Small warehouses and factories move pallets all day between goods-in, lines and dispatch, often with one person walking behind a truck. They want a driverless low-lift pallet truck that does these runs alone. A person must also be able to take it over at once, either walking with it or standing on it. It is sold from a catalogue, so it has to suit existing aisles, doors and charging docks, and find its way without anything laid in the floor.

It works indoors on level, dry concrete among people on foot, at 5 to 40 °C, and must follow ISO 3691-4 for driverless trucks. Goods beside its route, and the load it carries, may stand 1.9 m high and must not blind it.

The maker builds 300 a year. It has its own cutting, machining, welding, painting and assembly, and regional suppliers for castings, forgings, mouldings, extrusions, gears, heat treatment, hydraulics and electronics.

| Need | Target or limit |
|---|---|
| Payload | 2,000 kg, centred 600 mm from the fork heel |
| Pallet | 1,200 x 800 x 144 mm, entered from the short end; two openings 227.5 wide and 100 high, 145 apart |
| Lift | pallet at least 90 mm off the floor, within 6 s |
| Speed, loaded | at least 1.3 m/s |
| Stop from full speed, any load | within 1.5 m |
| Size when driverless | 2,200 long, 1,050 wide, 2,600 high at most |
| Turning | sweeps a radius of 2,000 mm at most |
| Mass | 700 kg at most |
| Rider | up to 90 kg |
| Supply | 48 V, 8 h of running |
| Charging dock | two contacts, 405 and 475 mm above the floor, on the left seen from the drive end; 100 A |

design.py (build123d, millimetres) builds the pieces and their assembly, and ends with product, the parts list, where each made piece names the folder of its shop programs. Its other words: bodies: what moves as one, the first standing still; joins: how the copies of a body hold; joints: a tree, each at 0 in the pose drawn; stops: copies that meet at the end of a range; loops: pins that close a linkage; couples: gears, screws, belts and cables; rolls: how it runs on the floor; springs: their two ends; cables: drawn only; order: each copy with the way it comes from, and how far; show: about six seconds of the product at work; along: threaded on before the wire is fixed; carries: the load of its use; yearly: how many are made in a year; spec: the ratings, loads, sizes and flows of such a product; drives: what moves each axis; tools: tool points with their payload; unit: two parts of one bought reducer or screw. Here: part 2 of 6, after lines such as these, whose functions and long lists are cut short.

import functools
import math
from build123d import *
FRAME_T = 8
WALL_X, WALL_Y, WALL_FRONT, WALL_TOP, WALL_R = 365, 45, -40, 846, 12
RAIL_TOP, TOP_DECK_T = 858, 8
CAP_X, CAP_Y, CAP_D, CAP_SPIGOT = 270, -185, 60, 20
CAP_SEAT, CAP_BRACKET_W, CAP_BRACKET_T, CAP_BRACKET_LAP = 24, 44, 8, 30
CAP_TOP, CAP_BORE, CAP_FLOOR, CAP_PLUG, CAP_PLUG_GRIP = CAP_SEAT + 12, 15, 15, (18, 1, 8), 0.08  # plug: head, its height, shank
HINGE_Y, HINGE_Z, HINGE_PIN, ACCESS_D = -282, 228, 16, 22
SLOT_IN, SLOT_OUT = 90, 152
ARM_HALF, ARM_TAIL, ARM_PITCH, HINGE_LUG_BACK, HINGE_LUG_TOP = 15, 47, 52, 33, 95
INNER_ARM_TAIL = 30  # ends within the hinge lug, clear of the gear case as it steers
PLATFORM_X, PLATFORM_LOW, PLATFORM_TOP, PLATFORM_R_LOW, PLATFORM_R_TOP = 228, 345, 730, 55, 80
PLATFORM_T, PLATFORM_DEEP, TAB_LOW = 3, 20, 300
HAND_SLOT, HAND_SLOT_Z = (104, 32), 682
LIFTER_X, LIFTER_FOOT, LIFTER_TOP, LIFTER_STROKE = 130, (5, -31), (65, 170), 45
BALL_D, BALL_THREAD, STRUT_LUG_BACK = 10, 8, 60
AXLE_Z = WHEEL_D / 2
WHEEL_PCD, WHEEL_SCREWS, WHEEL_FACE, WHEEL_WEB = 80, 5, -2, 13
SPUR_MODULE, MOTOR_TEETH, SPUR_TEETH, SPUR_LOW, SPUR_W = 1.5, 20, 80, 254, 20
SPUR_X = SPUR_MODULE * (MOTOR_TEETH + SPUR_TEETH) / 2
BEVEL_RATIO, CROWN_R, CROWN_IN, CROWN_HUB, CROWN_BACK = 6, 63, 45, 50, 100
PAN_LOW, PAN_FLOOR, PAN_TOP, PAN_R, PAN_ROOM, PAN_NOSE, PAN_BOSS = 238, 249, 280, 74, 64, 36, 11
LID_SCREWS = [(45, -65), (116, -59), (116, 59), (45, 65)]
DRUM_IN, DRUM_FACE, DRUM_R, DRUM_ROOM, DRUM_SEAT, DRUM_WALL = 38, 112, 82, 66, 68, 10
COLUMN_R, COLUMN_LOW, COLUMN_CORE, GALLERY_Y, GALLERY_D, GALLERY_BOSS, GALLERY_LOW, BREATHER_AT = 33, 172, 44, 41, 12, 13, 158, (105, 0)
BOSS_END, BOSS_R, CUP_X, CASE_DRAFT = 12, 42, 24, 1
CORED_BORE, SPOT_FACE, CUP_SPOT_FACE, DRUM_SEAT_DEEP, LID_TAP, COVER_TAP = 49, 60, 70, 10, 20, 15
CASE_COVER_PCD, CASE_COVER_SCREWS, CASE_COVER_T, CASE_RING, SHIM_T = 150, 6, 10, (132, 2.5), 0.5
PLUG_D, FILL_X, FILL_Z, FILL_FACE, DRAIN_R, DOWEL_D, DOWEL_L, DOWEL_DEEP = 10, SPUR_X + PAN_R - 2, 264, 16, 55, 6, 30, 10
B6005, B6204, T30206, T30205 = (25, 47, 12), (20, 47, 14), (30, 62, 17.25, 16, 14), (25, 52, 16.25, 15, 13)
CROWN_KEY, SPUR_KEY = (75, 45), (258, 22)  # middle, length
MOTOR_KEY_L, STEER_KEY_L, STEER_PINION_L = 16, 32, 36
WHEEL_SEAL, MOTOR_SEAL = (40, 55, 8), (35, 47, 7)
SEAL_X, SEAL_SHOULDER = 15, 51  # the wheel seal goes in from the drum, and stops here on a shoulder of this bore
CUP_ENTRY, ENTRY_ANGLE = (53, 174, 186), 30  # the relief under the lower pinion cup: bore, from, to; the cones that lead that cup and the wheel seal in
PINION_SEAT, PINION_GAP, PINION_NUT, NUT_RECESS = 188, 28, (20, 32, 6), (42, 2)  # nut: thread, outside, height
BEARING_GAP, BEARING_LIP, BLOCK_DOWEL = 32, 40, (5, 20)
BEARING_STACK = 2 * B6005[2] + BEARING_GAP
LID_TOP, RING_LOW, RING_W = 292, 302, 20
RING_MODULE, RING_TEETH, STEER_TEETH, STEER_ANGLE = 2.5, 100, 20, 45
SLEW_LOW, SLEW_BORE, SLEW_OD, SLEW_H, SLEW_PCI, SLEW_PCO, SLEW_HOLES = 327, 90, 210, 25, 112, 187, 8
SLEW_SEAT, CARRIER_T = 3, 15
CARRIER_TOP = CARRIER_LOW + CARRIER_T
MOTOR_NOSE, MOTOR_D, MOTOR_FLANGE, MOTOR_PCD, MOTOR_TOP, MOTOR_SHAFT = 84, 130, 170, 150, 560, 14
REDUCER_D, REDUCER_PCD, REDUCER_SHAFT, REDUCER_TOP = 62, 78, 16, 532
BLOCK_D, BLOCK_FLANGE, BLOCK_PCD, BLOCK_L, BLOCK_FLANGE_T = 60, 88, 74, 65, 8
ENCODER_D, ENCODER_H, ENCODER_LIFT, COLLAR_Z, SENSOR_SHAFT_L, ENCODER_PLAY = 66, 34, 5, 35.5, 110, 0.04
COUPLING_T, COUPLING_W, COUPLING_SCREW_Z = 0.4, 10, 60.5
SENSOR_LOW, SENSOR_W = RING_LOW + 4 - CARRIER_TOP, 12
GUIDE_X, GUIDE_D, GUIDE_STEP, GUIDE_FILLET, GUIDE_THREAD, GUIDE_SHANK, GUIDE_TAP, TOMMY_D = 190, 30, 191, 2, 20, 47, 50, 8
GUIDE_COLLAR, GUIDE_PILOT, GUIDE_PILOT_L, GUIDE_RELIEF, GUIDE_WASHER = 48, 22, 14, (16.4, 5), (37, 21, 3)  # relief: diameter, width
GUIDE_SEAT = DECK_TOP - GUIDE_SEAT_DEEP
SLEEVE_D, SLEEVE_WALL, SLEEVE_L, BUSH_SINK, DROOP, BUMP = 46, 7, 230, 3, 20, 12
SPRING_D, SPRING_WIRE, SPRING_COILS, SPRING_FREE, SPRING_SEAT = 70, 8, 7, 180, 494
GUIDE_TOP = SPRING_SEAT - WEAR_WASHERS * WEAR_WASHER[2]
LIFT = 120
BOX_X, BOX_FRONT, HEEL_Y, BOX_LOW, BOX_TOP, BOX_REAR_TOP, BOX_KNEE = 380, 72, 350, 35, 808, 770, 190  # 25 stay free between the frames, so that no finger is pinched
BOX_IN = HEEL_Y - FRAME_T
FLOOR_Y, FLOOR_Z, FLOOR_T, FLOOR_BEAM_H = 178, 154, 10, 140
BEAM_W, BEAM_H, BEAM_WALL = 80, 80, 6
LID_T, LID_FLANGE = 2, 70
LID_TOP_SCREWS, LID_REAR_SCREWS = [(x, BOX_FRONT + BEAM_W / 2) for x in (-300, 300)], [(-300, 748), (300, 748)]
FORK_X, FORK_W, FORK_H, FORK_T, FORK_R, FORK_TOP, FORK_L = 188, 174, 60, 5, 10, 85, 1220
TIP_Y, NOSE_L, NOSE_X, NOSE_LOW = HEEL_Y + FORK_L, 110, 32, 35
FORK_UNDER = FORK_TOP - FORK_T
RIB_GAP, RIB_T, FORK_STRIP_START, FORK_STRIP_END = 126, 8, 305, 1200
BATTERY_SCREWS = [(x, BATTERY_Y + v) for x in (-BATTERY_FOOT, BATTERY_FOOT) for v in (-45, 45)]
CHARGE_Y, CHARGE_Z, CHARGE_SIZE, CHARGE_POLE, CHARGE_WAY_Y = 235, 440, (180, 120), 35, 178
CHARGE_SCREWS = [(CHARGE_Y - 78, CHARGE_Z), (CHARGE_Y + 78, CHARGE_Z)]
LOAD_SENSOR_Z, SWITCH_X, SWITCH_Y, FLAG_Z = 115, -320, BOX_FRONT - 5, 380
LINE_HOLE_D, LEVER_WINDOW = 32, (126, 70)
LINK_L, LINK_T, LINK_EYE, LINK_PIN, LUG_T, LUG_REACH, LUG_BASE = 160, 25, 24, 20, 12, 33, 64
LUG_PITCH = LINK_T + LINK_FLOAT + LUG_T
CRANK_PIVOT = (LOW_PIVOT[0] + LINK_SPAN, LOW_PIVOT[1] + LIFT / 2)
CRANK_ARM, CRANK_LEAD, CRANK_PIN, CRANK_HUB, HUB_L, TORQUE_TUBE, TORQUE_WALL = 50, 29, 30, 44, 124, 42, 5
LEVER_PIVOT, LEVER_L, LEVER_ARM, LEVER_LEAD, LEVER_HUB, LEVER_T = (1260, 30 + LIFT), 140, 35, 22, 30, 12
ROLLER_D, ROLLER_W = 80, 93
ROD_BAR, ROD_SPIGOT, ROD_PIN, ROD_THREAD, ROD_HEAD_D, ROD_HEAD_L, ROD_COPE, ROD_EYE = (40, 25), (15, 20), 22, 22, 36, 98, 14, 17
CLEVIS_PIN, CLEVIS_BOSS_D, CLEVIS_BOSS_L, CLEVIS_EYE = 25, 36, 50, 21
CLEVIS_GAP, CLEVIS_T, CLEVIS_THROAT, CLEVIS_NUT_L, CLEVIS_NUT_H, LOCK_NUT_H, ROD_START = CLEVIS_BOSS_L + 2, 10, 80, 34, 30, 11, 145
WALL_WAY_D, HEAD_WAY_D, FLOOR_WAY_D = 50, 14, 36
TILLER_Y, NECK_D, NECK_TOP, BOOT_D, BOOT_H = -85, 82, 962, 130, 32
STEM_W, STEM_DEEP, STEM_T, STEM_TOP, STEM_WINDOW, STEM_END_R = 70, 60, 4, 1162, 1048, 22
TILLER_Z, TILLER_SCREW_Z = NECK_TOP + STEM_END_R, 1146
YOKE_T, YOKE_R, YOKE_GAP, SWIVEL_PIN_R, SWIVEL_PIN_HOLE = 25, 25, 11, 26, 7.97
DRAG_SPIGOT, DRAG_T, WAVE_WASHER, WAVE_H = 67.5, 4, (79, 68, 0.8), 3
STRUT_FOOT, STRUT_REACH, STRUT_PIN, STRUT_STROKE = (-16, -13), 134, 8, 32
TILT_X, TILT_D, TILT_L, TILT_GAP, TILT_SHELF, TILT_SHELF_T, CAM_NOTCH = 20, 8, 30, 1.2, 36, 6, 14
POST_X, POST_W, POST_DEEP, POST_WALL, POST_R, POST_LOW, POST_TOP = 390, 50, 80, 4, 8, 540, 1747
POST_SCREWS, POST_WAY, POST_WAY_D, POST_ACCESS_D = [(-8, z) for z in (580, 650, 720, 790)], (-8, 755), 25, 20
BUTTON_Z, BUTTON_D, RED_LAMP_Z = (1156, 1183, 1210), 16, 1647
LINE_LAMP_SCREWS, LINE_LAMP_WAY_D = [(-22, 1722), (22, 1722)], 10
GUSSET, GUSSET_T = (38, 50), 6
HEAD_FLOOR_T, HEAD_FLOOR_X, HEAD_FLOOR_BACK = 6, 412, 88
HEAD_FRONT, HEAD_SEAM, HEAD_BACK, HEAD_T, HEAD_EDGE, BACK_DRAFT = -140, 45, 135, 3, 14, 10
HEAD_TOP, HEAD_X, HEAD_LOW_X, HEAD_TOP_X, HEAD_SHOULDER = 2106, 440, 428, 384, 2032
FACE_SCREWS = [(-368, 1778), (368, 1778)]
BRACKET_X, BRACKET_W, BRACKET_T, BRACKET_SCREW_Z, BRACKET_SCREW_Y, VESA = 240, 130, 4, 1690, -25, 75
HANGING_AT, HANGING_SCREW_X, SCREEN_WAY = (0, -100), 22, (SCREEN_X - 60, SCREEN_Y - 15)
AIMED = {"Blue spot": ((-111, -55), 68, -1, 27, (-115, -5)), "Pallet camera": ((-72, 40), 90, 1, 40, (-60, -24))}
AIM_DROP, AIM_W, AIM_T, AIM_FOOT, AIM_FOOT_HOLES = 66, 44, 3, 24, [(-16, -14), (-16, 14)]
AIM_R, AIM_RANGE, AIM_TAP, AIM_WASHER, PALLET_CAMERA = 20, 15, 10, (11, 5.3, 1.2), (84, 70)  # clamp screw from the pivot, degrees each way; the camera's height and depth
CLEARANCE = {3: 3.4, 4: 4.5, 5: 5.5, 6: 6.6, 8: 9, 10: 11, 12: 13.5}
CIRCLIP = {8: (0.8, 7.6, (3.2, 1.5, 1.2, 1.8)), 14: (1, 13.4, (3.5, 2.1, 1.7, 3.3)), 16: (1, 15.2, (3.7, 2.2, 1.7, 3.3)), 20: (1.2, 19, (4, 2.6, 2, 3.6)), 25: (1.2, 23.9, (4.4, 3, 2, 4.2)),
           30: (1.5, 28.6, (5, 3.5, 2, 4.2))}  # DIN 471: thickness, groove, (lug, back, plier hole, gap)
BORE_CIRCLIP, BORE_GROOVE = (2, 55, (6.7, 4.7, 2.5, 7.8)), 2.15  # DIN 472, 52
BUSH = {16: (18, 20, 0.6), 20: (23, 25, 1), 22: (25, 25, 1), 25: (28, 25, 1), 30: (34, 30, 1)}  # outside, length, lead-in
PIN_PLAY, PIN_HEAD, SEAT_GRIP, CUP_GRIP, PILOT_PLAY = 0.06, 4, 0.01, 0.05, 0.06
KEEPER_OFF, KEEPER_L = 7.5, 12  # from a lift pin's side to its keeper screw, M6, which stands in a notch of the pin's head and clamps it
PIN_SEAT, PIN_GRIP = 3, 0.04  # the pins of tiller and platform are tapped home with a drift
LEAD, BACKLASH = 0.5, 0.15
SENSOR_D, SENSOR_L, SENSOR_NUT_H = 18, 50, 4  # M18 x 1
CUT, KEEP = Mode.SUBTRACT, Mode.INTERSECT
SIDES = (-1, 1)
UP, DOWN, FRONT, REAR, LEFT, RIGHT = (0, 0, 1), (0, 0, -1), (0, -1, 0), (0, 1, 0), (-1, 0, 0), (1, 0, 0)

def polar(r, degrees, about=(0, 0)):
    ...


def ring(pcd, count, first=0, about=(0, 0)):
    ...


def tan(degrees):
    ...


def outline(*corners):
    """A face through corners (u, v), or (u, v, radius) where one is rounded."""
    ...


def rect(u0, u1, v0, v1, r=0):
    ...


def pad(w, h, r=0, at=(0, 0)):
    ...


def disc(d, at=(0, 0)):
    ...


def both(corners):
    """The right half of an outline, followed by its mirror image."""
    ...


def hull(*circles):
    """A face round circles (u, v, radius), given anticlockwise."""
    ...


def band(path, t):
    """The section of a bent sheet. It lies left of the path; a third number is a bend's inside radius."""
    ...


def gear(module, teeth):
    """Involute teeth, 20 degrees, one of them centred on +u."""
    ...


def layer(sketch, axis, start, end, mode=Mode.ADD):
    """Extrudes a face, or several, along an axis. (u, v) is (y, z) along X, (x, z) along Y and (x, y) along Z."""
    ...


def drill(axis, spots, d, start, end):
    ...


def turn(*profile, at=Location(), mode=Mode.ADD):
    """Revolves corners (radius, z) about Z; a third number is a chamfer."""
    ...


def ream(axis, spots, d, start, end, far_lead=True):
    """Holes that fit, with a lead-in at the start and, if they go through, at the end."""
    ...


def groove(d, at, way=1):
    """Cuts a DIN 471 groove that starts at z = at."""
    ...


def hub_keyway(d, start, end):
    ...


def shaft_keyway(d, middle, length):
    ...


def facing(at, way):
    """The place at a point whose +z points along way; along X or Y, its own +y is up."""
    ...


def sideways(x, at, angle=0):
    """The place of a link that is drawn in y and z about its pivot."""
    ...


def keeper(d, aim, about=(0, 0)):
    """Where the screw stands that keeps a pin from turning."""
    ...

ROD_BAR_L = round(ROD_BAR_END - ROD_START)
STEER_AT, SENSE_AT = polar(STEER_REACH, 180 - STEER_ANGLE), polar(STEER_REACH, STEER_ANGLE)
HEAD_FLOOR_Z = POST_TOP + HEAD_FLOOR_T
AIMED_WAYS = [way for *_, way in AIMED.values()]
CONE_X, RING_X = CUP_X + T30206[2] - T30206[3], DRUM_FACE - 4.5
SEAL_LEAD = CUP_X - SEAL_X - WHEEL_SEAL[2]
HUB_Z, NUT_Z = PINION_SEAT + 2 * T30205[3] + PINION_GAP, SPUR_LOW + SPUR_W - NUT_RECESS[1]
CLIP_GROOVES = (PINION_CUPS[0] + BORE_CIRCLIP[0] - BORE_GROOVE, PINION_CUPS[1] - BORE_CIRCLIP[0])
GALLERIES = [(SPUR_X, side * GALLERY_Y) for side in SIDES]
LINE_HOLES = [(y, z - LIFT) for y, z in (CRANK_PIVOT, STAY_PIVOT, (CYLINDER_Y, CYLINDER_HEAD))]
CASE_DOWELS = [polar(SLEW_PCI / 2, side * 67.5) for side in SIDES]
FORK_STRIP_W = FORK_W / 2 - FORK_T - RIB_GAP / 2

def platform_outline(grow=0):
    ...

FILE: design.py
def make_cover_cap():
    """A screw deep in its bore holds it on its bracket, so that the cover comes off only with a key (ISO 14120)."""
    hole = CLEARANCE[8] / 2
    with BuildPart() as cap:
        turn((hole, 0), (CAP_SPIGOT / 2, 0, 0.5), (CAP_SPIGOT / 2, CAP_SEAT), (CAP_D / 2, CAP_SEAT, 0.5), (CAP_D / 2, CAP_TOP, 3), (CAP_BORE / 2, CAP_TOP, LEAD), (CAP_BORE / 2, CAP_FLOOR), (hole, CAP_FLOOR))
    return cap.part


def make_platform_skin():
    with BuildPart() as skin:
        layer(outline(*platform_outline()), "Y", -PLATFORM_T, 0)
        layer([rect(side * (SLOT_IN + 1), side * (SLOT_OUT - 1), TAB_LOW, PLATFORM_LOW + 10, 3) for side in SIDES], "Y", -PLATFORM_T, 0)
        layer(pad(*HAND_SLOT, 4, (0, HAND_SLOT_Z)), "Y", -PLATFORM_T, 0, CUT)
    return skin.part


def make_platform_rim():
    """One half of the edge band; turned over, it is the other."""
    x, low, top, half = PLATFORM_X, PLATFORM_LOW, PLATFORM_TOP, PLATFORM_DEEP / 2
    with BuildPart() as rim:
        layer(band([(SLOT_OUT - 0.5, low), (x, low, PLATFORM_R_LOW - PLATFORM_T), (x, top, PLATFORM_R_TOP - PLATFORM_T), (0.25, top)], PLATFORM_T), "Y", -half, half)
    return rim.part


def make_platform_tread():
    with BuildPart() as tread:
        layer(outline(*platform_outline()), "Y", 0, PLATFORM_T)
        layer([pad(8, 40, 4, (x, z)) for x in (-190, -60, -20, 20, 60, 190) for z in range(410, 621, 70)], "Y", 0, PLATFORM_T, CUT)  # slots against slipping
    return tread.part


def arm_outline(tail):
    back, knee, top = PLATFORM_DEEP - ARM_HALF, TAB_LOW - HINGE_Z, PLATFORM_TOP - HINGE_Z - 12
    return (-ARM_HALF, -tail, 14), (ARM_HALF, -tail, 4), (ARM_HALF, knee, 20), (back, knee + 40, 20), (back, top, 3), (-ARM_HALF, top, 3)


def make_platform_arm():
    """The outer arm of each pair: its long tail carries the gas spring's stud, and covers the down switch."""
    with BuildPart() as arm:
        layer(outline(*arm_outline(ARM_TAIL)), "X", -FRAME_T / 2, FRAME_T / 2)
        drill("X", [(0, 0)], HINGE_PIN + 0.2, -FRAME_T, FRAME_T)
        drill("X", [LIFTER_FOOT], BALL_THREAD, -FRAME_T, FRAME_T)
    return arm.part


def make_inner_platform_arm():
    with BuildPart() as arm:
        layer(outline(*arm_outline(INNER_ARM_TAIL)), "X", -FRAME_T / 2, FRAME_T / 2)
        drill("X", [(0, 0)], HINGE_PIN + 0.2, -FRAME_T, FRAME_T)
    return arm.part


# ======== Pins: the head bears on z = 0 and the shank points to -z
def pin_end(d, grip, end_float):
    return -grip - end_float - CIRCLIP[d][0] - 0.1 - max(2, d // 6)


def headed_pin(d, grip, end_float, head, kept):
    """It slips in by hand, and its circlip keeps it in. One with a keeper screw has a notch toward +y; the others have a light seat under the head."""
    r, tight, end = (d - PIN_PLAY) / 2, (d + PIN_GRIP) / 2, pin_end(d, grip, end_float)
    neck = [(r, 0)] if kept else [(r, -PIN_SEAT - 1), (tight, -PIN_SEAT), (tight, 0)]
    with BuildPart() as pin:
        turn((0, end), (r, end, 0.8), *neck, (head / 2, 0), (head / 2, PIN_HEAD, 0.5), (0, PIN_HEAD))
        groove(d, -grip - end_float, -1)
        if kept:
            drill("Z", [keeper(d, 90)], CLEARANCE[6], 0, PIN_HEAD)
    return pin.part


def plain_pin(d, length):
    with BuildPart() as pin:
        turn((0, -length / 2), (d / 2, -length / 2, 0.8), (d / 2, length / 2, 0.8), (0, length / 2))
    return pin.part


PINS = {  # diameter, grip, end float (3 across welded plates), head, keeper screw
    **{name: (d, grip, 3, d + 2 * KEEPER_OFF, True) for name, d, grip in (
        ("Link pin", LINK_PIN, LUG_PITCH + LUG_T), ("Crank pin", CRANK_PIN, RIB_GAP + 2 * RIB_T), ("Lever pin", LINK_PIN, RIB_GAP + 2 * RIB_T),
        ("Clevis pin", CLEVIS_PIN, CLEVIS_GAP + 2 * CLEVIS_T), ("Roller axle", LINK_PIN, HUB_L))},
    "Platform pin": (HINGE_PIN, SLOT_OUT - SLOT_IN + 2 * FRAME_T, 3, ACCESS_D - 2, False), "Tiller pin": (HINGE_PIN, STEM_W, 1, 22, False), "Strut pin": (STRUT_PIN, STEM_W, 1, 14, False)}
CRANK_AIM, LEVER_AIM, CLEVIS_AIM = 90, 180, -20  # where the keeper screws stand


def make_link_pin():
    return headed_pin(*PINS["Link pin"])


def make_crank_pin():
    return headed_pin(*PINS["Crank pin"])


def make_lever_pin():
    return headed_pin(*PINS["Lever pin"])


def make_roller_axle():
    return headed_pin(*PINS["Roller axle"])


def make_clevis_pin():
    return headed_pin(*PINS["Clevis pin"])


def make_platform_pin():
    return headed_pin(*PINS["Platform pin"])


def make_tiller_pin():
    return headed_pin(*PINS["Tiller pin"])


def make_strut_pin():
    return headed_pin(*PINS["Strut pin"])


def make_rod_pin():
    """A set screw in each lever plate holds it."""
    return plain_pin(ROD_PIN - PIN_PLAY, HUB_L)


def sleeve(outside, bore, length, chamfer=0.5):
    with BuildPart() as tube:
        turn((bore / 2, 0, chamfer), (outside / 2, 0, chamfer), (outside / 2, length, chamfer), (bore / 2, length, chamfer))
    return tube.part


# ======== Drive and steering
def pan_outline():
    a, b, c, d = [(*at, PAN_BOSS) for at in LID_SCREWS]
    return hull((0, 0, PAN_NOSE), a, b, (SPUR_X, 0, PAN_R), c, d)


def case_body(stock=0):
    """The gear case's outside, parted at y = 0, with stock on the two faces that are milled."""
    far, lean = 100, 100 * tan(CASE_DRAFT)
    wedge = lambda at, way, to: [(at + way * lean, -far), (to, -far), (to, far), (at + way * lean, far), (at, 0)]
    with BuildPart() as body:
        layer(disc(2 * DRUM_R, (0, AXLE_Z)), "X", DRUM_IN, DRUM_FACE + stock)
        layer(outline(*wedge(DRUM_IN, 1, 0)), "Z", 0, PAN_LOW, CUT)
        layer(disc(2 * BOSS_R, (0, AXLE_Z)), "X", BOSS_END, DRUM_IN + 5)
        layer(outline(*wedge(BOSS_END, 1, 0)), "Z", 0, PAN_LOW, CUT)
        layer(pan_outline(), "Z", PAN_LOW, PAN_TOP + stock)
        layer(outline(*((y, z) for z, y in wedge(PAN_LOW, 1, PAN_LOW - 5))), "X", -far, 2 * far, CUT)
        layer(hull((*GALLERIES[0], GALLERY_BOSS), (SPUR_X, 0, COLUMN_R), (*GALLERIES[1], GALLERY_BOSS), (SPUR_X, 0, COLUMN_R)), "Z", COLUMN_LOW, PAN_FLOOR)
    return body.part


def case_room(out=0):
    """What the core leaves: the pan, the column's bore and the drum. With out, its prints as well."""
    with BuildPart() as room:
        layer(hull((0, 0, 22), (SPUR_X, 0, PAN_ROOM)), "Z", PAN_FLOOR, PAN_TOP + out)
        layer(disc(COLUMN_CORE, (SPUR_X, 0)), "Z", AXLE_Z, PAN_FLOOR + 1)
        layer(disc(2 * DRUM_ROOM, (0, AXLE_Z)), "X", DRUM_IN + DRUM_WALL, DRUM_FACE + out)
        layer(disc(CORED_BORE, (0, AXLE_Z)), "X", BOSS_END - out, DRUM_FACE)
    return room.part


def make_gear_case():
    """Pan and drum are one oil room: two galleries pass beside the pinion's open bearings."""
    seal, (entry, low, high), cup = WHEEL_SEAL[1] / 2, CUP_ENTRY, (T30205[1] - CUP_GRIP) / 2
    with BuildPart() as case:
        add(case_body())
        add(case_room(1), mode=CUT)
        ream("Z", [(SPUR_X, 0)], T30205[1] - CUP_GRIP, PAN_FLOOR - 1, COLUMN_LOW, False)
        turn((0, low), (entry / 2, low), (entry / 2, high), (cup, high + (entry / 2 - cup) / tan(ENTRY_ANGLE)), (0, high), at=Pos(SPUR_X, 0), mode=CUT)
        drill("Z", GALLERIES, GALLERY_D, GALLERY_LOW, PAN_FLOOR)
        drill("Z", [(SPUR_X, 0)], SPOT_FACE, PAN_FLOOR - 1, PAN_TOP)
        for z in CLIP_GROOVES:
            drill("Z", [(SPUR_X, 0)], BORE_CIRCLIP[1], z, z + BORE_GROOVE)  # DIN 472
        drill("X", [(0, AXLE_Z)], SEAL_SHOULDER, 0, CUP_X)
        turn((0, SEAL_X), (seal, SEAL_X), (seal, CUP_X - SEAL_LEAD), (seal + SEAL_LEAD * tan(ENTRY_ANGLE), CUP_X), (0, CUP_X), at=facing((0, 0, AXLE_Z), RIGHT), mode=CUT)
        ream("X", [(0, AXLE_Z)], T30206[1] - CUP_GRIP, DRUM_IN + DRUM_WALL - 1, CUP_X, False)
        drill("X", [(0, AXLE_Z)], CUP_SPOT_FACE, DRUM_IN + DRUM_WALL - 1, DRUM_FACE)
        ream("X", [(0, AXLE_Z)], 2 * DRUM_SEAT, DRUM_FACE, DRUM_FACE - DRUM_SEAT_DEEP, False)
        drill("Z", LID_SCREWS, 8, PAN_TOP - LID_TAP, PAN_TOP)
        drill("Z", CASE_DOWELS, DOWEL_D, PAN_TOP - DOWEL_DEEP - 2, PAN_TOP)
        drill("X", [(0, FILL_Z)], FILL_FACE, FILL_X, FILL_X + 10)
        drill("X", [(0, FILL_Z)], PLUG_D, SPUR_X, FILL_X)  # M10 x 1; the oil stands up to here
        drill("X", ring(CASE_COVER_PCD, CASE_COVER_SCREWS, 0, (0, AXLE_Z)), 6, DRUM_FACE - COVER_TAP, DRUM_FACE)
    return case.part


def make_case_lid():
    t = LID_TOP - PAN_TOP
    with BuildPart() as lid:
        layer(pan_outline(), "Z", 0, t)
        layer(disc(SLEW_PCI + 28), "Z", 0, t)
        ream("Z", [(0, 0)], MOTOR_SEAL[1], t, 0, False)
        drill("Z", LID_SCREWS, CLEARANCE[8], 0, t)
        drill("Z", ring(SLEW_PCI, SLEW_HOLES), 8, 0, t)
        drill("Z", CASE_DOWELS, DOWEL_D, 0, t)
        drill("Z", [BREATHER_AT], PLUG_D, 0, t)  # M10 x 1
    return lid.part


def make_case_cover():
    """Holds the outer taper bearing; z is measured from the wheel's middle. Its O-ring is squeezed 20%."""
    cup, bore, flange, face = CROWN_BACK + T30205[2], (T30205[1] - CUP_GRIP) / 2, DRUM_FACE + SHIM_T, DRUM_FACE + CASE_COVER_T
    inner, spigot, floor, half = DRUM_FACE - DRUM_SEAT_DEEP + 1, DRUM_SEAT - PILOT_PLAY / 2, CASE_RING[0] / 2, 0.66 * CASE_RING[1]
    with BuildPart() as cover:
        turn((0, 131), (23, 131), (23, cup), (bore, cup), (bore, inner, 0.8), (spigot, inner, 0.8), (spigot, RING_X - half), (floor, RING_X - half), (floor, RING_X + half), (spigot, RING_X + half), (spigot, flange),
             (DRUM_R, flange, 0.5), (DRUM_R, face, 1), (34, face), (28, 136), (0, 136))
        drill("Z", ring(CASE_COVER_PCD, CASE_COVER_SCREWS), CLEARANCE[6], DRUM_FACE, face)
        drill("Z", [(0, -DRAIN_R)], PLUG_D, inner, face)  # M10 x 1
    return cover.part


def make_cup_shim():
    """Lies under the cover's flange, and is chosen for 0.05 of end play in the wheel's bearings."""
    with BuildPart() as shim:
        layer(disc(2 * DRUM_R), "Z", 0, SHIM_T)
        drill("Z", [(0, 0)], 2 * DRUM_SEAT + 1, 0, SHIM_T)
        drill("Z", ring(CASE_COVER_PCD, CASE_COVER_SCREWS), CLEARANCE[6], 0, SHIM_T)
    return shim.part


def make_wheel_shaft():
    end, inner, outer = CROWN_BACK + T30205[3] - 0.5, (T30206[0] + SEAT_GRIP) / 2, (T30205[0] + SEAT_GRIP) / 2
    with BuildPart() as shaft:
        turn((0, WHEEL_FACE - 8), (24.97, WHEEL_FACE - 8, 1), (24.97, WHEEL_FACE), (54, WHEEL_FACE, 0.5), (54, BOSS_END - 2, 0.5), (WHEEL_SEAL[0] / 2, BOSS_END - 2), (WHEEL_SEAL[0] / 2, CONE_X, 1),
             (inner, CONE_X), (inner, CROWN_BACK - 0.5, 0.8), (outer, CROWN_BACK - 0.5), (outer, end, 0.8), (0, end))
        drill("Z", [(0, 0)], 10, end - 22, end)
        drill("Z", ring(WHEEL_PCD, WHEEL_SCREWS, 90), 12, WHEEL_FACE, BOSS_END)
        shaft_keyway(T30206[0], *CROWN_KEY)
    return shaft.part


def make_crown_spacer():
    """Its length sets the bevel gears' backlash."""
    return sleeve(38, T30206[0] + 0.1, CROWN_HUB - CUP_X - T30206[2])


def make_pinion_spacer():
    """Its length sets the preload of the pinion's bearings."""
    return sleeve(31, T30205[0] + 0.1, PINION_GAP)


def make_shaft_washer():
    return sleeve(31, CLEARANCE[10], 4)


def make_bearing_spacer():
    return sleeve(B6005[1] - 0.1, 41, BEARING_GAP)


def make_motor_pinion():
    with BuildPart() as pinion:
        layer(gear(SPUR_MODULE, MOTOR_TEETH), "Z", 0, SPUR_W + 2)
        turn((0, 0), (MOTOR_SHAFT / 2 + 0.5, 0), (MOTOR_SHAFT / 2, 0.5), (MOTOR_SHAFT / 2, SPUR_W + 1.5), (MOTOR_SHAFT / 2 + 0.5, SPUR_W + 2), (0, SPUR_W + 2), mode=CUT)
        hub_keyway(MOTOR_SHAFT, 0, SPUR_W + 2)
    return pinion.part


def make_spur_wheel():
    hub, top, r = HUB_Z - SPUR_LOW, NUT_Z - SPUR_LOW, T30205[0] / 2
    with BuildPart() as wheel:
        layer(gear(SPUR_MODULE, SPUR_TEETH), "Z", 0, SPUR_W)
        turn((0, hub), (17.5, hub, 1), (17.5, 0), (0, 0))
        turn((0, hub), (r + 0.5, hub), (r, hub + 0.5), (r, top - 0.5), (r + 0.5, top), (NUT_RECESS[0] / 2, top), (NUT_RECESS[0] / 2, SPUR_W), (0, SPUR_W), mode=CUT)
        hub_keyway(T30205[0], hub, SPUR_W)
    return wheel.part


def make_steering_ring():
    """Its spigot centres the slewing bearing; two dowels go through the lid into the case."""
    spigot, top = (SLEW_BORE - PILOT_PLAY) / 2, SLEW_LOW + 4
    with BuildPart() as ring_gear:
        layer(gear(RING_MODULE, RING_TEETH), "Z", RING_LOW, RING_LOW + RING_W)
        turn((0, LID_TOP), (70, LID_TOP, 1), (70, RING_LOW + RING_W), (68, RING_LOW + RING_W), (68, SLEW_LOW, 0.5), (spigot, SLEW_LOW), (spigot, top, 0.5), (0, top))
        drill("Z", [(0, 0)], MOTOR_NOSE + 1, LID_TOP, top)
        drill("Z", ring(SLEW_PCI, SLEW_HOLES), CLEARANCE[8], LID_TOP, SLEW_LOW)
        drill("Z", CASE_DOWELS, DOWEL_D, LID_TOP, SLEW_LOW)
    return ring_gear.part


def make_steering_pinion():
    w, long, r = RING_W + 2, STEER_PINION_L, REDUCER_SHAFT / 2
    with BuildPart() as pinion:
        layer(gear(RING_MODULE, STEER_TEETH), "Z", 0, w)
        turn((0, w), (17, w), (17, long, 1), (0, long))
        turn((0, 0), (r + 0.5, 0), (r, 0.5), (r, long - 0.5), (r + 0.5, long), (0, long), mode=CUT)
        hub_keyway(REDUCER_SHAFT, 0, long)
    return pinion.part


def make_sensor_pinion():
    """Turns the steering encoder; z = 0 is the carrier's top."""
    top, r, slip = SENSOR_LOW + SENSOR_W, (B6005[0] + SEAT_GRIP) / 2, (B6005[0] - ENCODER_PLAY) / 2
    with BuildPart() as pinion:
        layer(gear(RING_MODULE, STEER_TEETH), "Z", SENSOR_LOW, top)
        turn((0, top), (15.5, top), (15.5, 0, 0.5), (r, 0), (r, BEARING_STACK), (slip, BEARING_STACK), (slip, SENSOR_SHAFT_L, 1), (0, SENSOR_SHAFT_L))
        groove(B6005[0], BEARING_STACK)
    return pinion.part


def make_bearing_block():
    """For two 6005 bearings; the plate that it is screwed to closes the bore."""
    with BuildPart() as block:
        turn((B6005[1] / 2, 0, 0.8), (BLOCK_FLANGE / 2, 0, 0.5), (BLOCK_FLANGE / 2, BLOCK_FLANGE_T, 0.5), (BLOCK_D / 2, BLOCK_FLANGE_T), (BLOCK_D / 2, BLOCK_L, 0.5), (BEARING_LIP / 2, BLOCK_L, 0.5),
             (BEARING_LIP / 2, BEARING_STACK), (B6005[1] / 2, BEARING_STACK))
        drill("Z", ring(BLOCK_PCD, 4, 45), CLEARANCE[6], 0, BLOCK_FLANGE_T)
        drill("Z", ring(BLOCK_PCD, 2, 90), BLOCK_DOWEL[0], 0, BLOCK_FLANGE_T)
        drill("X", [(0, COUPLING_SCREW_Z)], 3, -BLOCK_D, BLOCK_D)
    return block.part


def make_carrier():
    with BuildPart() as carrier:
        layer(hull((0, 0, SLEW_OD / 2 + 8), (GUIDE_X, 0, 38), (*SENSE_AT, 46), (*STEER_AT, 46), (-GUIDE_X, 0, 38)), "Z", 0, CARRIER_T)
        drill("Z", [(0, 0)], SLEW_OD + PILOT_PLAY, 0, SLEW_SEAT)
        drill("Z", [(0, 0)], MOTOR_NOSE, 0, CARRIER_T)
        drill("Z", [(side * GUIDE_X, 0) for side in SIDES], SLEEVE_D + 0.3, 0, CARRIER_T)
        drill("Z", [STEER_AT, SENSE_AT], BEARING_LIP, 0, CARRIER_T)
        drill("Z", ring(SLEW_PCO, SLEW_HOLES, 22.5), CLEARANCE[8], 0, CARRIER_T)
        drill("Z", ring(MOTOR_PCD, 4, 45), 8, 0, CARRIER_T)
        drill("Z", ring(BLOCK_PCD, 4, 0, SENSE_AT) + ring(REDUCER_PCD, 4, 0, STEER_AT), 6, 0, CARRIER_T)
        drill("Z", ring(BLOCK_PCD, 2, 135, SENSE_AT), BLOCK_DOWEL[0], 0, CARRIER_T)
    return carrier.part


def make_guide_sleeve():
    """Its bushes stand far apart, so that the tyre's pull doesn't jam it."""
    seat, long, _ = BUSH[GUIDE_D]
    with BuildPart() as tube:
        layer(disc(SLEEVE_D), "Z", 0, SLEEVE_L)
        drill("Z", [(0, 0)], SLEEVE_D - 2 * SLEEVE_WALL, 0, SLEEVE_L)
        ream("Z", [(0, 0)], seat, 0, long + BUSH_SINK, False)
        ream("Z", [(0, 0)], seat, SLEEVE_L, SLEEVE_L - long - BUSH_SINK, False)
    return tube.part


def make_guide_rod():
    """Its collar stands on the side deck's seat, z = 0, and is the carrier's lower stop. The nut holds it down with 80 kN; braking needs 40."""
    step, top, r, shank, pilot = GUIDE_STEP - GUIDE_SEAT, GUIDE_TOP - GUIDE_SEAT, (GUIDE_D - PIN_PLAY) / 2, GUIDE_THREAD / 2, (GUIDE_PILOT - PILOT_PLAY) / 2
    collar, neck, run_out = GUIDE_COLLAR / 2, GUIDE_RELIEF[0] / 2, -GUIDE_PILOT_L - GUIDE_RELIEF[1]
    with BuildPart() as rod:
        turn((0, -GUIDE_SHANK), (shank, -GUIDE_SHANK, 1.8), (shank, run_out), (neck, run_out), (neck, -GUIDE_PILOT_L), (pilot, -GUIDE_PILOT_L, LEAD), (pilot, 0),
             (collar, 0, 0.5), (collar, step, 0.5), (r, step), (r, top, 1), (0, top))
        fillet(rod.edges().filter_by(GeomType.CIRCLE).filter_by(lambda e: abs(e.radius - r) < 0.01).sort_by(Axis.Z)[0], GUIDE_FILLET)
        drill("Z", [(0, 0)], 12, top - GUIDE_TAP, top)
        drill("Y", [(0, step / 2)], TOMMY_D, -collar, collar)  # a pin spanner holds it against its nut
    return rod.part


def make_spring_cap():
    """Its skirt is the carrier's upper stop, on which the laden truck stands."""
    low = GUIDE_STEP + DROOP + SLEEVE_L + BUMP - SPRING_SEAT
    with BuildPart() as cap:
        turn((CLEARANCE[12] / 2, 0), (GUIDE_D / 2 + 0.5, 0), (GUIDE_D / 2 + 0.5, low, 0.8), (SLEEVE_D / 2, low, 1), (SLEEVE_D / 2, 0), (SPRING_D / 2, 0, 0.5), (SPRING_D / 2, 10, 1), (CLEARANCE[12] / 2, 10))
    return cap.part


def make_drive_spring():
    with BuildPart() as spring:
        layer(disc(SPRING_D), "Z", 0, SPRING_SEAT - CARRIER_TOP)
        drill("Z", [(0, 0)], SPRING_D - 2 * SPRING_WIRE, 0, SPRING_SEAT - CARRIER_TOP)
    return spring.part


# ======== Fork frame
def lid_slope(y):
    """Height of the lid's underside behind its knee."""
    return BOX_TOP - (BOX_TOP - BOX_REAR_TOP) * (y - BOX_KNEE) / (HEEL_Y - BOX_KNEE)


def make_box_shell():
    bend = HEEL_Y - WALL_R - FRAME_T - 2
    with BuildPart() as shell:
        layer(band([(BOX_X, BOX_FRONT), (BOX_X, HEEL_Y, WALL_R), (-BOX_X, HEEL_Y, WALL_R), (-BOX_X, BOX_FRONT)], FRAME_T), "Z", BOX_LOW, BOX_TOP)
        layer(outline((BOX_FRONT, BOX_LOW), (HEEL_Y, BOX_LOW), (HEEL_Y, BOX_REAR_TOP - 3), (bend, BOX_REAR_TOP - 3), (bend, lid_slope(bend)), (BOX_KNEE, BOX_TOP, 20), (BOX_FRONT, BOX_TOP, 4)), "X", -BOX_X, BOX_X, KEEP)
        layer([pad(FORK_W, 2 * FORK_TOP, FORK_R + FORK_T, (side * FORK_X, 0)) for side in SIDES], "Y", BOX_IN, HEEL_Y, CUT)
        drill("Y", LID_REAR_SCREWS, 6, BOX_IN, HEEL_Y)
        drill("Y", [(0, LOAD_SENSOR_Z)], SENSOR_D, BOX_IN, HEEL_Y)
        drill("X", CHARGE_SCREWS, 6, -BOX_X, 0)
        drill("X", [(CHARGE_WAY_Y, CHARGE_Z + side * CHARGE_POLE) for side in SIDES], 16, -BOX_X, 0)
        drill("X", LINE_HOLES, LINE_HOLE_D, -BOX_X, BOX_X)  # the reamer's bar passes here to the pivots inside
    return shell.part


def make_box_floor():
    with BuildPart() as floor:
        layer(outline(*both([(BOX_X - FRAME_T, FLOOR_Y), (BOX_X - FRAME_T, BOX_IN, WALL_R + 2)])), "Z", 0, FLOOR_T)
        drill("Z", BATTERY_SCREWS, 8, 0, FLOOR_T)
    return floor.part


def make_floor_beam():
    """Stands on the floor's front edge, and takes the ribs' moment to the box's sides."""
    with BuildPart() as beam:
        layer(rect(FRAME_T - BOX_X, BOX_X - FRAME_T, 0, FLOOR_BEAM_H), "Y", 0, FLOOR_T)
    return beam.part


def make_box_beam():
    """Takes the cylinder's thrust."""
    x = BOX_X - FRAME_T
    with BuildPart() as beam:
        layer(pad(BEAM_W, BEAM_H, 2 * BEAM_WALL), "X", -x, x)
        layer(pad(BEAM_W - 2 * BEAM_WALL, BEAM_H - 2 * BEAM_WALL, BEAM_WALL), "X", -x, x, CUT)
        drill("Z", [(u, 0) for u, _ in LID_TOP_SCREWS], 6, 0, BEAM_H)
    return beam.part


def make_battery_lid():
    with BuildPart() as lid:
        layer(band([(BOX_FRONT, BOX_TOP - LID_FLANGE), (BOX_FRONT, BOX_TOP, 3), (BOX_KNEE, BOX_TOP, 3), (HEEL_Y, BOX_REAR_TOP, 3), (HEEL_Y, BOX_REAR_TOP - 35)], LID_T), "X", -BOX_X, BOX_X)
        drill("Z", LID_TOP_SCREWS, CLEARANCE[6], BOX_TOP, BOX_TOP + LID_T)
        drill("Y", LID_REAR_SCREWS, CLEARANCE[6], HEEL_Y, HEEL_Y + LID_T)
    return lid.part


def make_switch_flag():
    with BuildPart() as flag:
        layer(rect(0, BOX_X - FRAME_T + SWITCH_X + 18, -15, 15), "Y", 0, FRAME_T)
    return flag.part

def make_fork():
    x, low, wheel, pivot = FORK_W / 2, FORK_TOP - FORK_H, LEVER_PIVOT[0] + LEVER_L, (LEVER_PIVOT[0], LEVER_PIVOT[1] - LIFT)
    with BuildPart() as fork:
        layer(band([(x, low), (x, FORK_TOP, FORK_R), (-x, FORK_TOP, FORK_R), (-x, low)], FORK_T), "Y", BOX_IN, TIP_Y - NOSE_L)
        layer(rect(-55, 55, wheel - 50, wheel + 36, 15), "Z", FORK_UNDER, FORK_TOP, CUT)  # the lowered wheel stands in this window
        layer(pad(*LEVER_WINDOW, 10, (0, pivot[0])), "Z", FORK_UNDER, FORK_TOP, CUT)  # the push rod's head swings through this one
        layer(hull((*keeper(LINK_PIN, LEVER_AIM, pivot), 8), (*pivot, 19)), "X", -x, x, CUT)  # for the lever pin and its keeper screw
    return fork.part


def make_fork_strip():
    """Closes the gap between a rib and the fork's side: a cell against twisting, and the tip sensor's duct. It runs on under the heel as the rib's flange."""
    with BuildPart() as strip:
        layer(rect(-FORK_STRIP_W / 2, FORK_STRIP_W / 2, FORK_STRIP_START, FORK_STRIP_END), "Z", 0, FORK_T)
    return strip.part


def nose_path():
    return [(FORK_W / 2, 0), (NOSE_X, NOSE_L, FORK_R), (-NOSE_X, NOSE_L, FORK_R), (-FORK_W / 2, 0)]


def make_fork_tip():
    with BuildPart() as tip:
        layer(outline(*((*c[:2], FORK_R + FORK_T) if len(c) > 2 else c for c in nose_path())), "Z", FORK_UNDER, FORK_TOP)
    return tip.part


def make_fork_nose():
    (x, _), *middle, _ = nose_path()
    heel = polar(3, math.degrees(math.atan2(NOSE_L, NOSE_X - x)), (x, 0))  # clear of the fork's end
    with BuildPart() as nose:
        layer(band([heel, *middle, (-heel[0], heel[1])], FORK_T), "Z", NOSE_LOW, FORK_UNDER)
        drill("Y", [(0, (NOSE_LOW + FORK_UNDER) / 2)], SENSOR_D, NOSE_L - FORK_T, NOSE_L)
    return nose.part


def make_fork_rib():
    """Stiffens the fork, and carries both the crank and the wheel lever."""
    (crank_y, crank_z), (lever_y, lever_z) = [(y, z - LIFT) for y, z in (CRANK_PIVOT, LEVER_PIVOT)]
    low = FORK_TOP - FORK_H + FORK_T
    with BuildPart() as rib:
        layer(outline((FLOOR_Y + 2, crank_z - 28, 15), (crank_y + 30, crank_z - 28, 20), (crank_y + 70, low, 20), (lever_y - 45, low, 20), (lever_y - 12, lever_z - 20, 15), (lever_y + 14, lever_z - 20, 15),
                      (lever_y + 55, FORK_UNDER - 15, 10), (lever_y + 55, FORK_UNDER), (BOX_IN, FORK_UNDER), (BOX_IN, FLOOR_Z), (FLOOR_Y + 2, FLOOR_Z)), "X", -RIB_T / 2, RIB_T / 2)
        ream("X", [(crank_y, crank_z)], CRANK_PIN, -RIB_T / 2, RIB_T / 2)
        ream("X", [(lever_y, lever_z)], LINK_PIN, -RIB_T / 2, RIB_T / 2)
        drill("X", [keeper(CRANK_PIN, CRANK_AIM, (crank_y, crank_z)), keeper(LINK_PIN, LEVER_AIM, (lever_y, lever_z))], 6, -RIB_T, RIB_T)
    return rib.part


# ======== Lift linkage: each link lies along +y from its first pivot
def make_upper_link():
    with BuildPart() as link:
        layer(rect(-LINK_EYE, LINK_L + LINK_EYE, -LINK_EYE, LINK_EYE, LINK_EYE), "X", -LINK_T / 2, LINK_T / 2)
        ream("X", [(0, 0), (LINK_L, 0)], BUSH[LINK_PIN][0], -LINK_T / 2, LINK_T / 2)
    return link.part


def make_bell_crank():
    rod = polar(CRANK_ARM, -90 - CRANK_LEAD, (LINK_L, 0))
    with BuildPart() as crank:
        layer(hull((0, 0, LINK_EYE), (*rod, 27), (LINK_L, 0, 33)), "X", -LINK_T / 2, LINK_T / 2)
        ream("X", [(0, 0)], BUSH[LINK_PIN][0], -LINK_T / 2, LINK_T / 2)
        drill("X", [rod], CLEVIS_BOSS_D + 0.4, -LINK_T, LINK_T)
        drill("X", [(LINK_L, 0)], CRANK_HUB + 0.4, -LINK_T, LINK_T)
    return crank.part


def make_crank_hub():
    return sleeve(CRANK_HUB, BUSH[CRANK_PIN][0], HUB_L, 0.8)


def make_clevis_boss():
    """Its two bushes bear the push rod's force with 26 MPa."""
    return sleeve(CLEVIS_BOSS_D, BUSH[CLEVIS_PIN][0], CLEVIS_BOSS_L)


def make_torque_tube():
    """Makes both forks rise as one."""
    x = FORK_X - LINK_T / 2
    with BuildPart() as tube:
        layer(disc(TORQUE_TUBE), "X", -x, x)
        drill("X", [(0, 0)], TORQUE_TUBE - 2 * TORQUE_WALL, -x, x)
    return tube.part


def make_clevis_cheek():
    """Dips under the crank's hub."""
    end, eye, half = CLEVIS_THROAT + CLEVIS_NUT_L, CLEVIS_EYE, CLEVIS_NUT_H / 2 - 1
    with BuildPart() as cheek:
        layer(outline((-eye, -eye, eye - 1), (CLEVIS_THROAT, -eye, 30), (end, -half), (end, half), (CLEVIS_THROAT - 4, half, 6), (62, 6, 15), (27, 6, 10), (14, eye, 15), (-eye, eye, eye - 1)), "X", -CLEVIS_T / 2, CLEVIS_T / 2)
        ream("X", [(0, 0)], CLEVIS_PIN, -CLEVIS_T / 2, CLEVIS_T / 2)
        drill("X", [keeper(CLEVIS_PIN, CLEVIS_AIM)], 6, -CLEVIS_T, CLEVIS_T)
    return cheek.part


def make_clevis_nut():
    with BuildPart() as nut:
        layer(pad(CLEVIS_GAP, CLEVIS_NUT_H), "Y", 0, CLEVIS_NUT_L)
        drill("Y", [(0, 0)], ROD_THREAD, 0, CLEVIS_NUT_L)  # M22 x 1.5
    return nut.part


def make_rod_stud():
    """M22 x 1.5, for levelling the forks; its collar is welded to the push rod."""
    spigot, collar = ROD_SPIGOT[0] / 2 - 0.1, ROD_BAR[1] / 2
    with BuildPart() as stud:
        turn((0, 2 - ROD_SPIGOT[1]), (spigot, 2 - ROD_SPIGOT[1], 1), (spigot, 0), (collar, 0, 0.5), (collar, 10, 0.5), (9.8, 10), (9.8, 14), (ROD_THREAD / 2, 14), (ROD_THREAD / 2, 58, 1.2), (0, 58))
    return stud.part


def make_push_rod():
    """Pushes with 33 kN, a third of what would buckle it."""
    d, deep = ROD_SPIGOT
    with BuildPart() as rod:
        layer(pad(*ROD_BAR), "Y", -ROD_BAR_L, 0)
        turn((0, 0), (d / 2, 0), (d / 2, deep), (0, deep + 0.3 * d), at=facing((0, -ROD_BAR_L, 0), REAR), mode=CUT)
        drill("X", [(ROD_COPE, 0)], ROD_HEAD_D, -ROD_BAR[0], ROD_BAR[0])  # the head lies in this hollow
    return rod.part


def make_rod_head():
    return sleeve(ROD_HEAD_D, BUSH[ROD_PIN][0], ROD_HEAD_L)


ROD_PIN_LOCK = sideways(0, polar(LEVER_ARM, 90 + LEVER_LEAD), LEVER_LEAD)


def make_lever_plate():
    rod = polar(LEVER_ARM, 90 + LEVER_LEAD)
    with BuildPart() as plate:
        layer(hull((0, 0, 21), (LEVER_L, 0, 19), (*rod, ROD_EYE)), "X", -LEVER_T / 2, LEVER_T / 2)
        drill("X", [(0, 0)], LEVER_HUB + 0.3, -LEVER_T, LEVER_T)
        ream("X", [rod], ROD_PIN, -LEVER_T / 2, LEVER_T / 2)
        ream("X", [(LEVER_L, 0)], LINK_PIN, -LEVER_T / 2, LEVER_T / 2)
        drill("X", [keeper(LINK_PIN, LEVER_AIM, (LEVER_L, 0))], 6, -LEVER_T, LEVER_T)
        turn((0, 0), (2.5, 0), (2.5, ROD_EYE + 1), (0, ROD_EYE + 1), at=ROD_PIN_LOCK, mode=CUT)  # M5
    return plate.part


def make_lever_hub():
    return sleeve(LEVER_HUB, BUSH[LINK_PIN][0], HUB_L)


def make_roller_spacer():
    return sleeve(27, LINK_PIN + 0.2, (HUB_L - 2 * LEVER_T - ROLLER_W) / 2 - 0.2, 0.3)


# ======== Tiller
def make_tiller_spindle():
    """Hollow, for the tiller's lead; z = 0 is the top deck's underside."""
    neck, shoulder, top = TOP_DECK_T + 1, TOP_DECK_T + WAVE_H + DRAG_T, NECK_TOP - RAIL_TOP
    r, slip = (B6005[0] + SEAT_GRIP) / 2, (B6005[0] - ENCODER_PLAY) / 2
    with BuildPart() as spindle:
        turn((6, -SENSOR_SHAFT_L, 0.5), (slip, -SENSOR_SHAFT_L, 1), (slip, -BEARING_STACK), (r, -BEARING_STACK), (r, 0), (15.5, 0, 0.5), (15.5, neck),
             (DRAG_SPIGOT / 2, neck, 0.5), (DRAG_SPIGOT / 2, shoulder), (NECK_D / 2, shoulder, 1), (NECK_D / 2, top, 1.5), (6, top, 0.5))
        groove(B6005[0], -BEARING_STACK, -1)
        turn((0, neck), (SWIVEL_PIN_HOLE / 2, neck), (SWIVEL_PIN_HOLE / 2, neck + 18), (0, neck + 20.4), at=Pos(0, -SWIVEL_PIN_R), mode=CUT)
    return spindle.part


def make_drag_ring():
    """A wave washer presses it under the spindle's neck: the swivel drags with 1.5 N m."""
    with BuildPart() as drag:
        layer(disc(NECK_D), "Z", 0, DRAG_T)
        drill("Z", [(0, 0)], DRAG_SPIGOT + 0.5, 0, DRAG_T)
    return drag.part


def make_yoke_cheek():
    """Its rim is the tiller switch's cam: the truck can be driven by hand only between the two notches."""
    with BuildPart() as cheek:
        layer(outline((-YOKE_R, -STEM_END_R), (YOKE_R, -STEM_END_R), (YOKE_R, YOKE_R, YOKE_R), (-YOKE_R, YOKE_R, YOKE_R)), "X", -YOKE_T / 2, YOKE_T / 2)
        drill("X", [polar(YOKE_R + 3, angle) for angle in (90, 180)], CAM_NOTCH, -YOKE_T, YOKE_T)
        ream("X", [(0, 0)], BUSH[HINGE_PIN][0], -YOKE_T / 2, YOKE_T / 2)
        ream("X", [STRUT_FOOT], STRUT_PIN, -YOKE_T / 2, YOKE_T / 2)
    return cheek.part


def make_tiller_stem():
    """A channel about its hinge. Its sides stand on the neck when it is up, and lie on it when it is down."""
    x, y, top = STEM_W / 2, STEM_DEEP / 2, STEM_TOP - TILLER_Z
    with BuildPart() as stem:
        layer(band([(-x, y), (-x, -y, STEM_T), (x, -y, STEM_T), (x, y)], STEM_T), "Z", -STEM_END_R, top)
        layer(outline((-STEM_END_R + 1, -STEM_END_R, STEM_END_R - 1), (y, -STEM_END_R, 2), (y, top), (-y, top), (-y, STEM_WINDOW - TILLER_Z), (-STEM_END_R + 1, STEM_WINDOW - TILLER_Z)), "X", -x, x, KEEP)
        drill("X", [(0, 0)], HINGE_PIN, -x, x)
        drill("X", [(0, STRUT_REACH)], STRUT_PIN, -x, x)
        drill("X", [(0, TILLER_SCREW_Z - TILLER_Z)], CLEARANCE[6], -x, x)
    return stem.part


def make_stem_back():
    with BuildPart() as back:
        layer(rect(STEM_T - STEM_W / 2, STEM_W / 2 - STEM_T, 4 - STEM_END_R, STEM_TOP - TILLER_Z), "Y", STEM_DEEP / 2 - STEM_T, STEM_DEEP / 2)
    return back.part


def make_switch_shelf():
    """About the tiller switch's axis; it lies in the corner of the stem's side and back."""
    with BuildPart() as shelf:
        layer(rect(-9, STEM_W / 2 - STEM_T - TILT_X, -10, STEM_DEEP / 2 - STEM_T), "Z", 0, TILT_SHELF_T)
        drill("Z", [(0, 0)], TILT_D, 0, TILT_SHELF_T)  # M8 x 1
    return shelf.part


def make_strut_spacer():
    return sleeve(12, STRUT_PIN + 0.2, (STEM_W - 2 * STEM_T - YOKE_GAP) / 2, 0.3)


# ======== Gantry and head
def post(side):
    inner, outer, front = -side * POST_W / 2, side * POST_W / 2, -POST_DEEP / 2
    with BuildPart() as tube:
        layer(pad(POST_W, POST_DEEP, POST_R), "Z", POST_LOW, POST_TOP)
        layer(pad(POST_W - 2 * POST_WALL, POST_DEEP - 2 * POST_WALL, POST_R - POST_WALL), "Z", POST_LOW, POST_TOP, CUT)
        drill("X", POST_SCREWS, CLEARANCE[12], inner, 0)
        drill("X", [POST_WAY], POST_WAY_D, inner, 0)
        drill("X", POST_SCREWS, POST_ACCESS_D, 0, outer)  # the screws' heads pass here
        drill("X", LINE_LAMP_SCREWS, 4, 0, outer)
        drill("X", [(0, LINE_LAMP_SCREWS[0][1])], LINE_LAMP_WAY_D, 0, outer)
        drill("Y", [(0, z) for z in BUTTON_Z + (RED_LAMP_Z,) * (side > 0)], BUTTON_D, front, 0)
    return tube.part


def make_left_post():
    return post(-1)


def make_right_post():
    return post(1)


def make_gusset():
    with BuildPart() as gusset:
        layer(outline((0, 0), (0, -GUSSET[1]), (5, -GUSSET[1]), (GUSSET[0], -10), (GUSSET[0], 0)), "Y", -GUSSET_T / 2, GUSSET_T / 2)
    return gusset.part


def hanging_screws():
    return [(HANGING_AT[0] + side * HANGING_SCREW_X, HANGING_AT[1]) for side in SIDES]


def aim_brackets():
    """Under the head's floor, on each side of the spot and of the pallet camera, with +x outward."""
    return [Pos(x + side * wide / 2, y, POST_TOP) * Rot(0, 0, 90 - 90 * side) for (x, y), wide, *_ in AIMED.values() for side in SIDES]


def aim_feet():
    return [tuple((at * Pos(*hole)).position)[:2] for at in aim_brackets() for hole in AIM_FOOT_HOLES]


def aimed_at(name):
    """On the unit's pivot; it looks along its own -y."""
    at, _, way, down, _ = AIMED[name]
    return Pos(*at, POST_TOP - AIM_DROP) * Rot(0, 0, 90 + 90 * way) * Rot(down, 0, 0)


def make_aim_bracket():
    """The unit lies against x = 0, and turns on the lower screw; the upper one clamps it in the slot."""
    pivot, ends = (0, -AIM_DROP), AIM_RANGE - math.degrees((CLEARANCE[5] - 5) / 2 / AIM_R)
    with BuildPart() as bracket:
        layer(band([(AIM_T, -AIM_DROP - AIM_W / 2), (AIM_T, 0, AIM_T), (-AIM_FOOT, 0)], AIM_T), "Y", -AIM_W / 2, AIM_W / 2)
        layer(outline(*both([(AIM_W / 2, -AIM_DROP - 14, 14), (AIM_W / 2, 0)])), "X", -AIM_FOOT, AIM_T, KEEP)
        drill("Z", AIM_FOOT_HOLES, CLEARANCE[5], -AIM_T, 0)
        drill("X", [pivot], CLEARANCE[5], 0, AIM_T)
        with BuildSketch(Plane.YZ):
            SlotArc(Edge.make_three_point_arc(*(polar(AIM_R, 90 + k * ends, pivot) for k in (-1, 0, 1))), CLEARANCE[5])
        extrude(amount=AIM_T, mode=CUT)
    return bracket.part


def bracket_screws(v):
    return [(BRACKET_X + side * VESA / 2, v) for side in SIDES]


def screen_screws():
    return bracket_screws(BRACKET_SCREW_Z) + bracket_screws(BRACKET_SCREW_Z - VESA)  # VESA 75


def make_head_floor():
    front = HEAD_FRONT + HEAD_T
    with BuildPart() as floor:
        layer(band([(front, POST_TOP + 48), (front, POST_TOP, HEAD_FLOOR_T), (HEAD_FLOOR_BACK, POST_TOP)], HEAD_FLOOR_T), "X", -HEAD_FLOOR_X - 4, HEAD_FLOOR_X + 4)
        layer(outline(*both([(HEAD_FLOOR_X - 10, front), (HEAD_FLOOR_X - 10, front + 14), (HEAD_FLOOR_X + 4, front + 30), (HEAD_FLOOR_X + 4, HEAD_SEAM), (HEAD_FLOOR_X - 8, HEAD_FLOOR_BACK, 20)])), "Z", POST_TOP, HEAD_TOP, KEEP)
        drill("Y", FACE_SCREWS, 6, front, front + HEAD_FLOOR_T)
        drill("Z", [(side * POST_X, POST_WAY[0]) for side in SIDES], FLOOR_WAY_D, POST_TOP, HEAD_FLOOR_Z)
        drill("Z", hanging_screws(), CLEARANCE[5], POST_TOP, HEAD_FLOOR_Z)
        drill("Z", bracket_screws(BRACKET_SCREW_Y) + aim_feet(), 5, POST_TOP, HEAD_FLOOR_Z)
        drill("Z", [HANGING_AT, SCREEN_WAY, *AIMED_WAYS], HEAD_WAY_D, POST_TOP, HEAD_FLOOR_Z)
    return floor.part
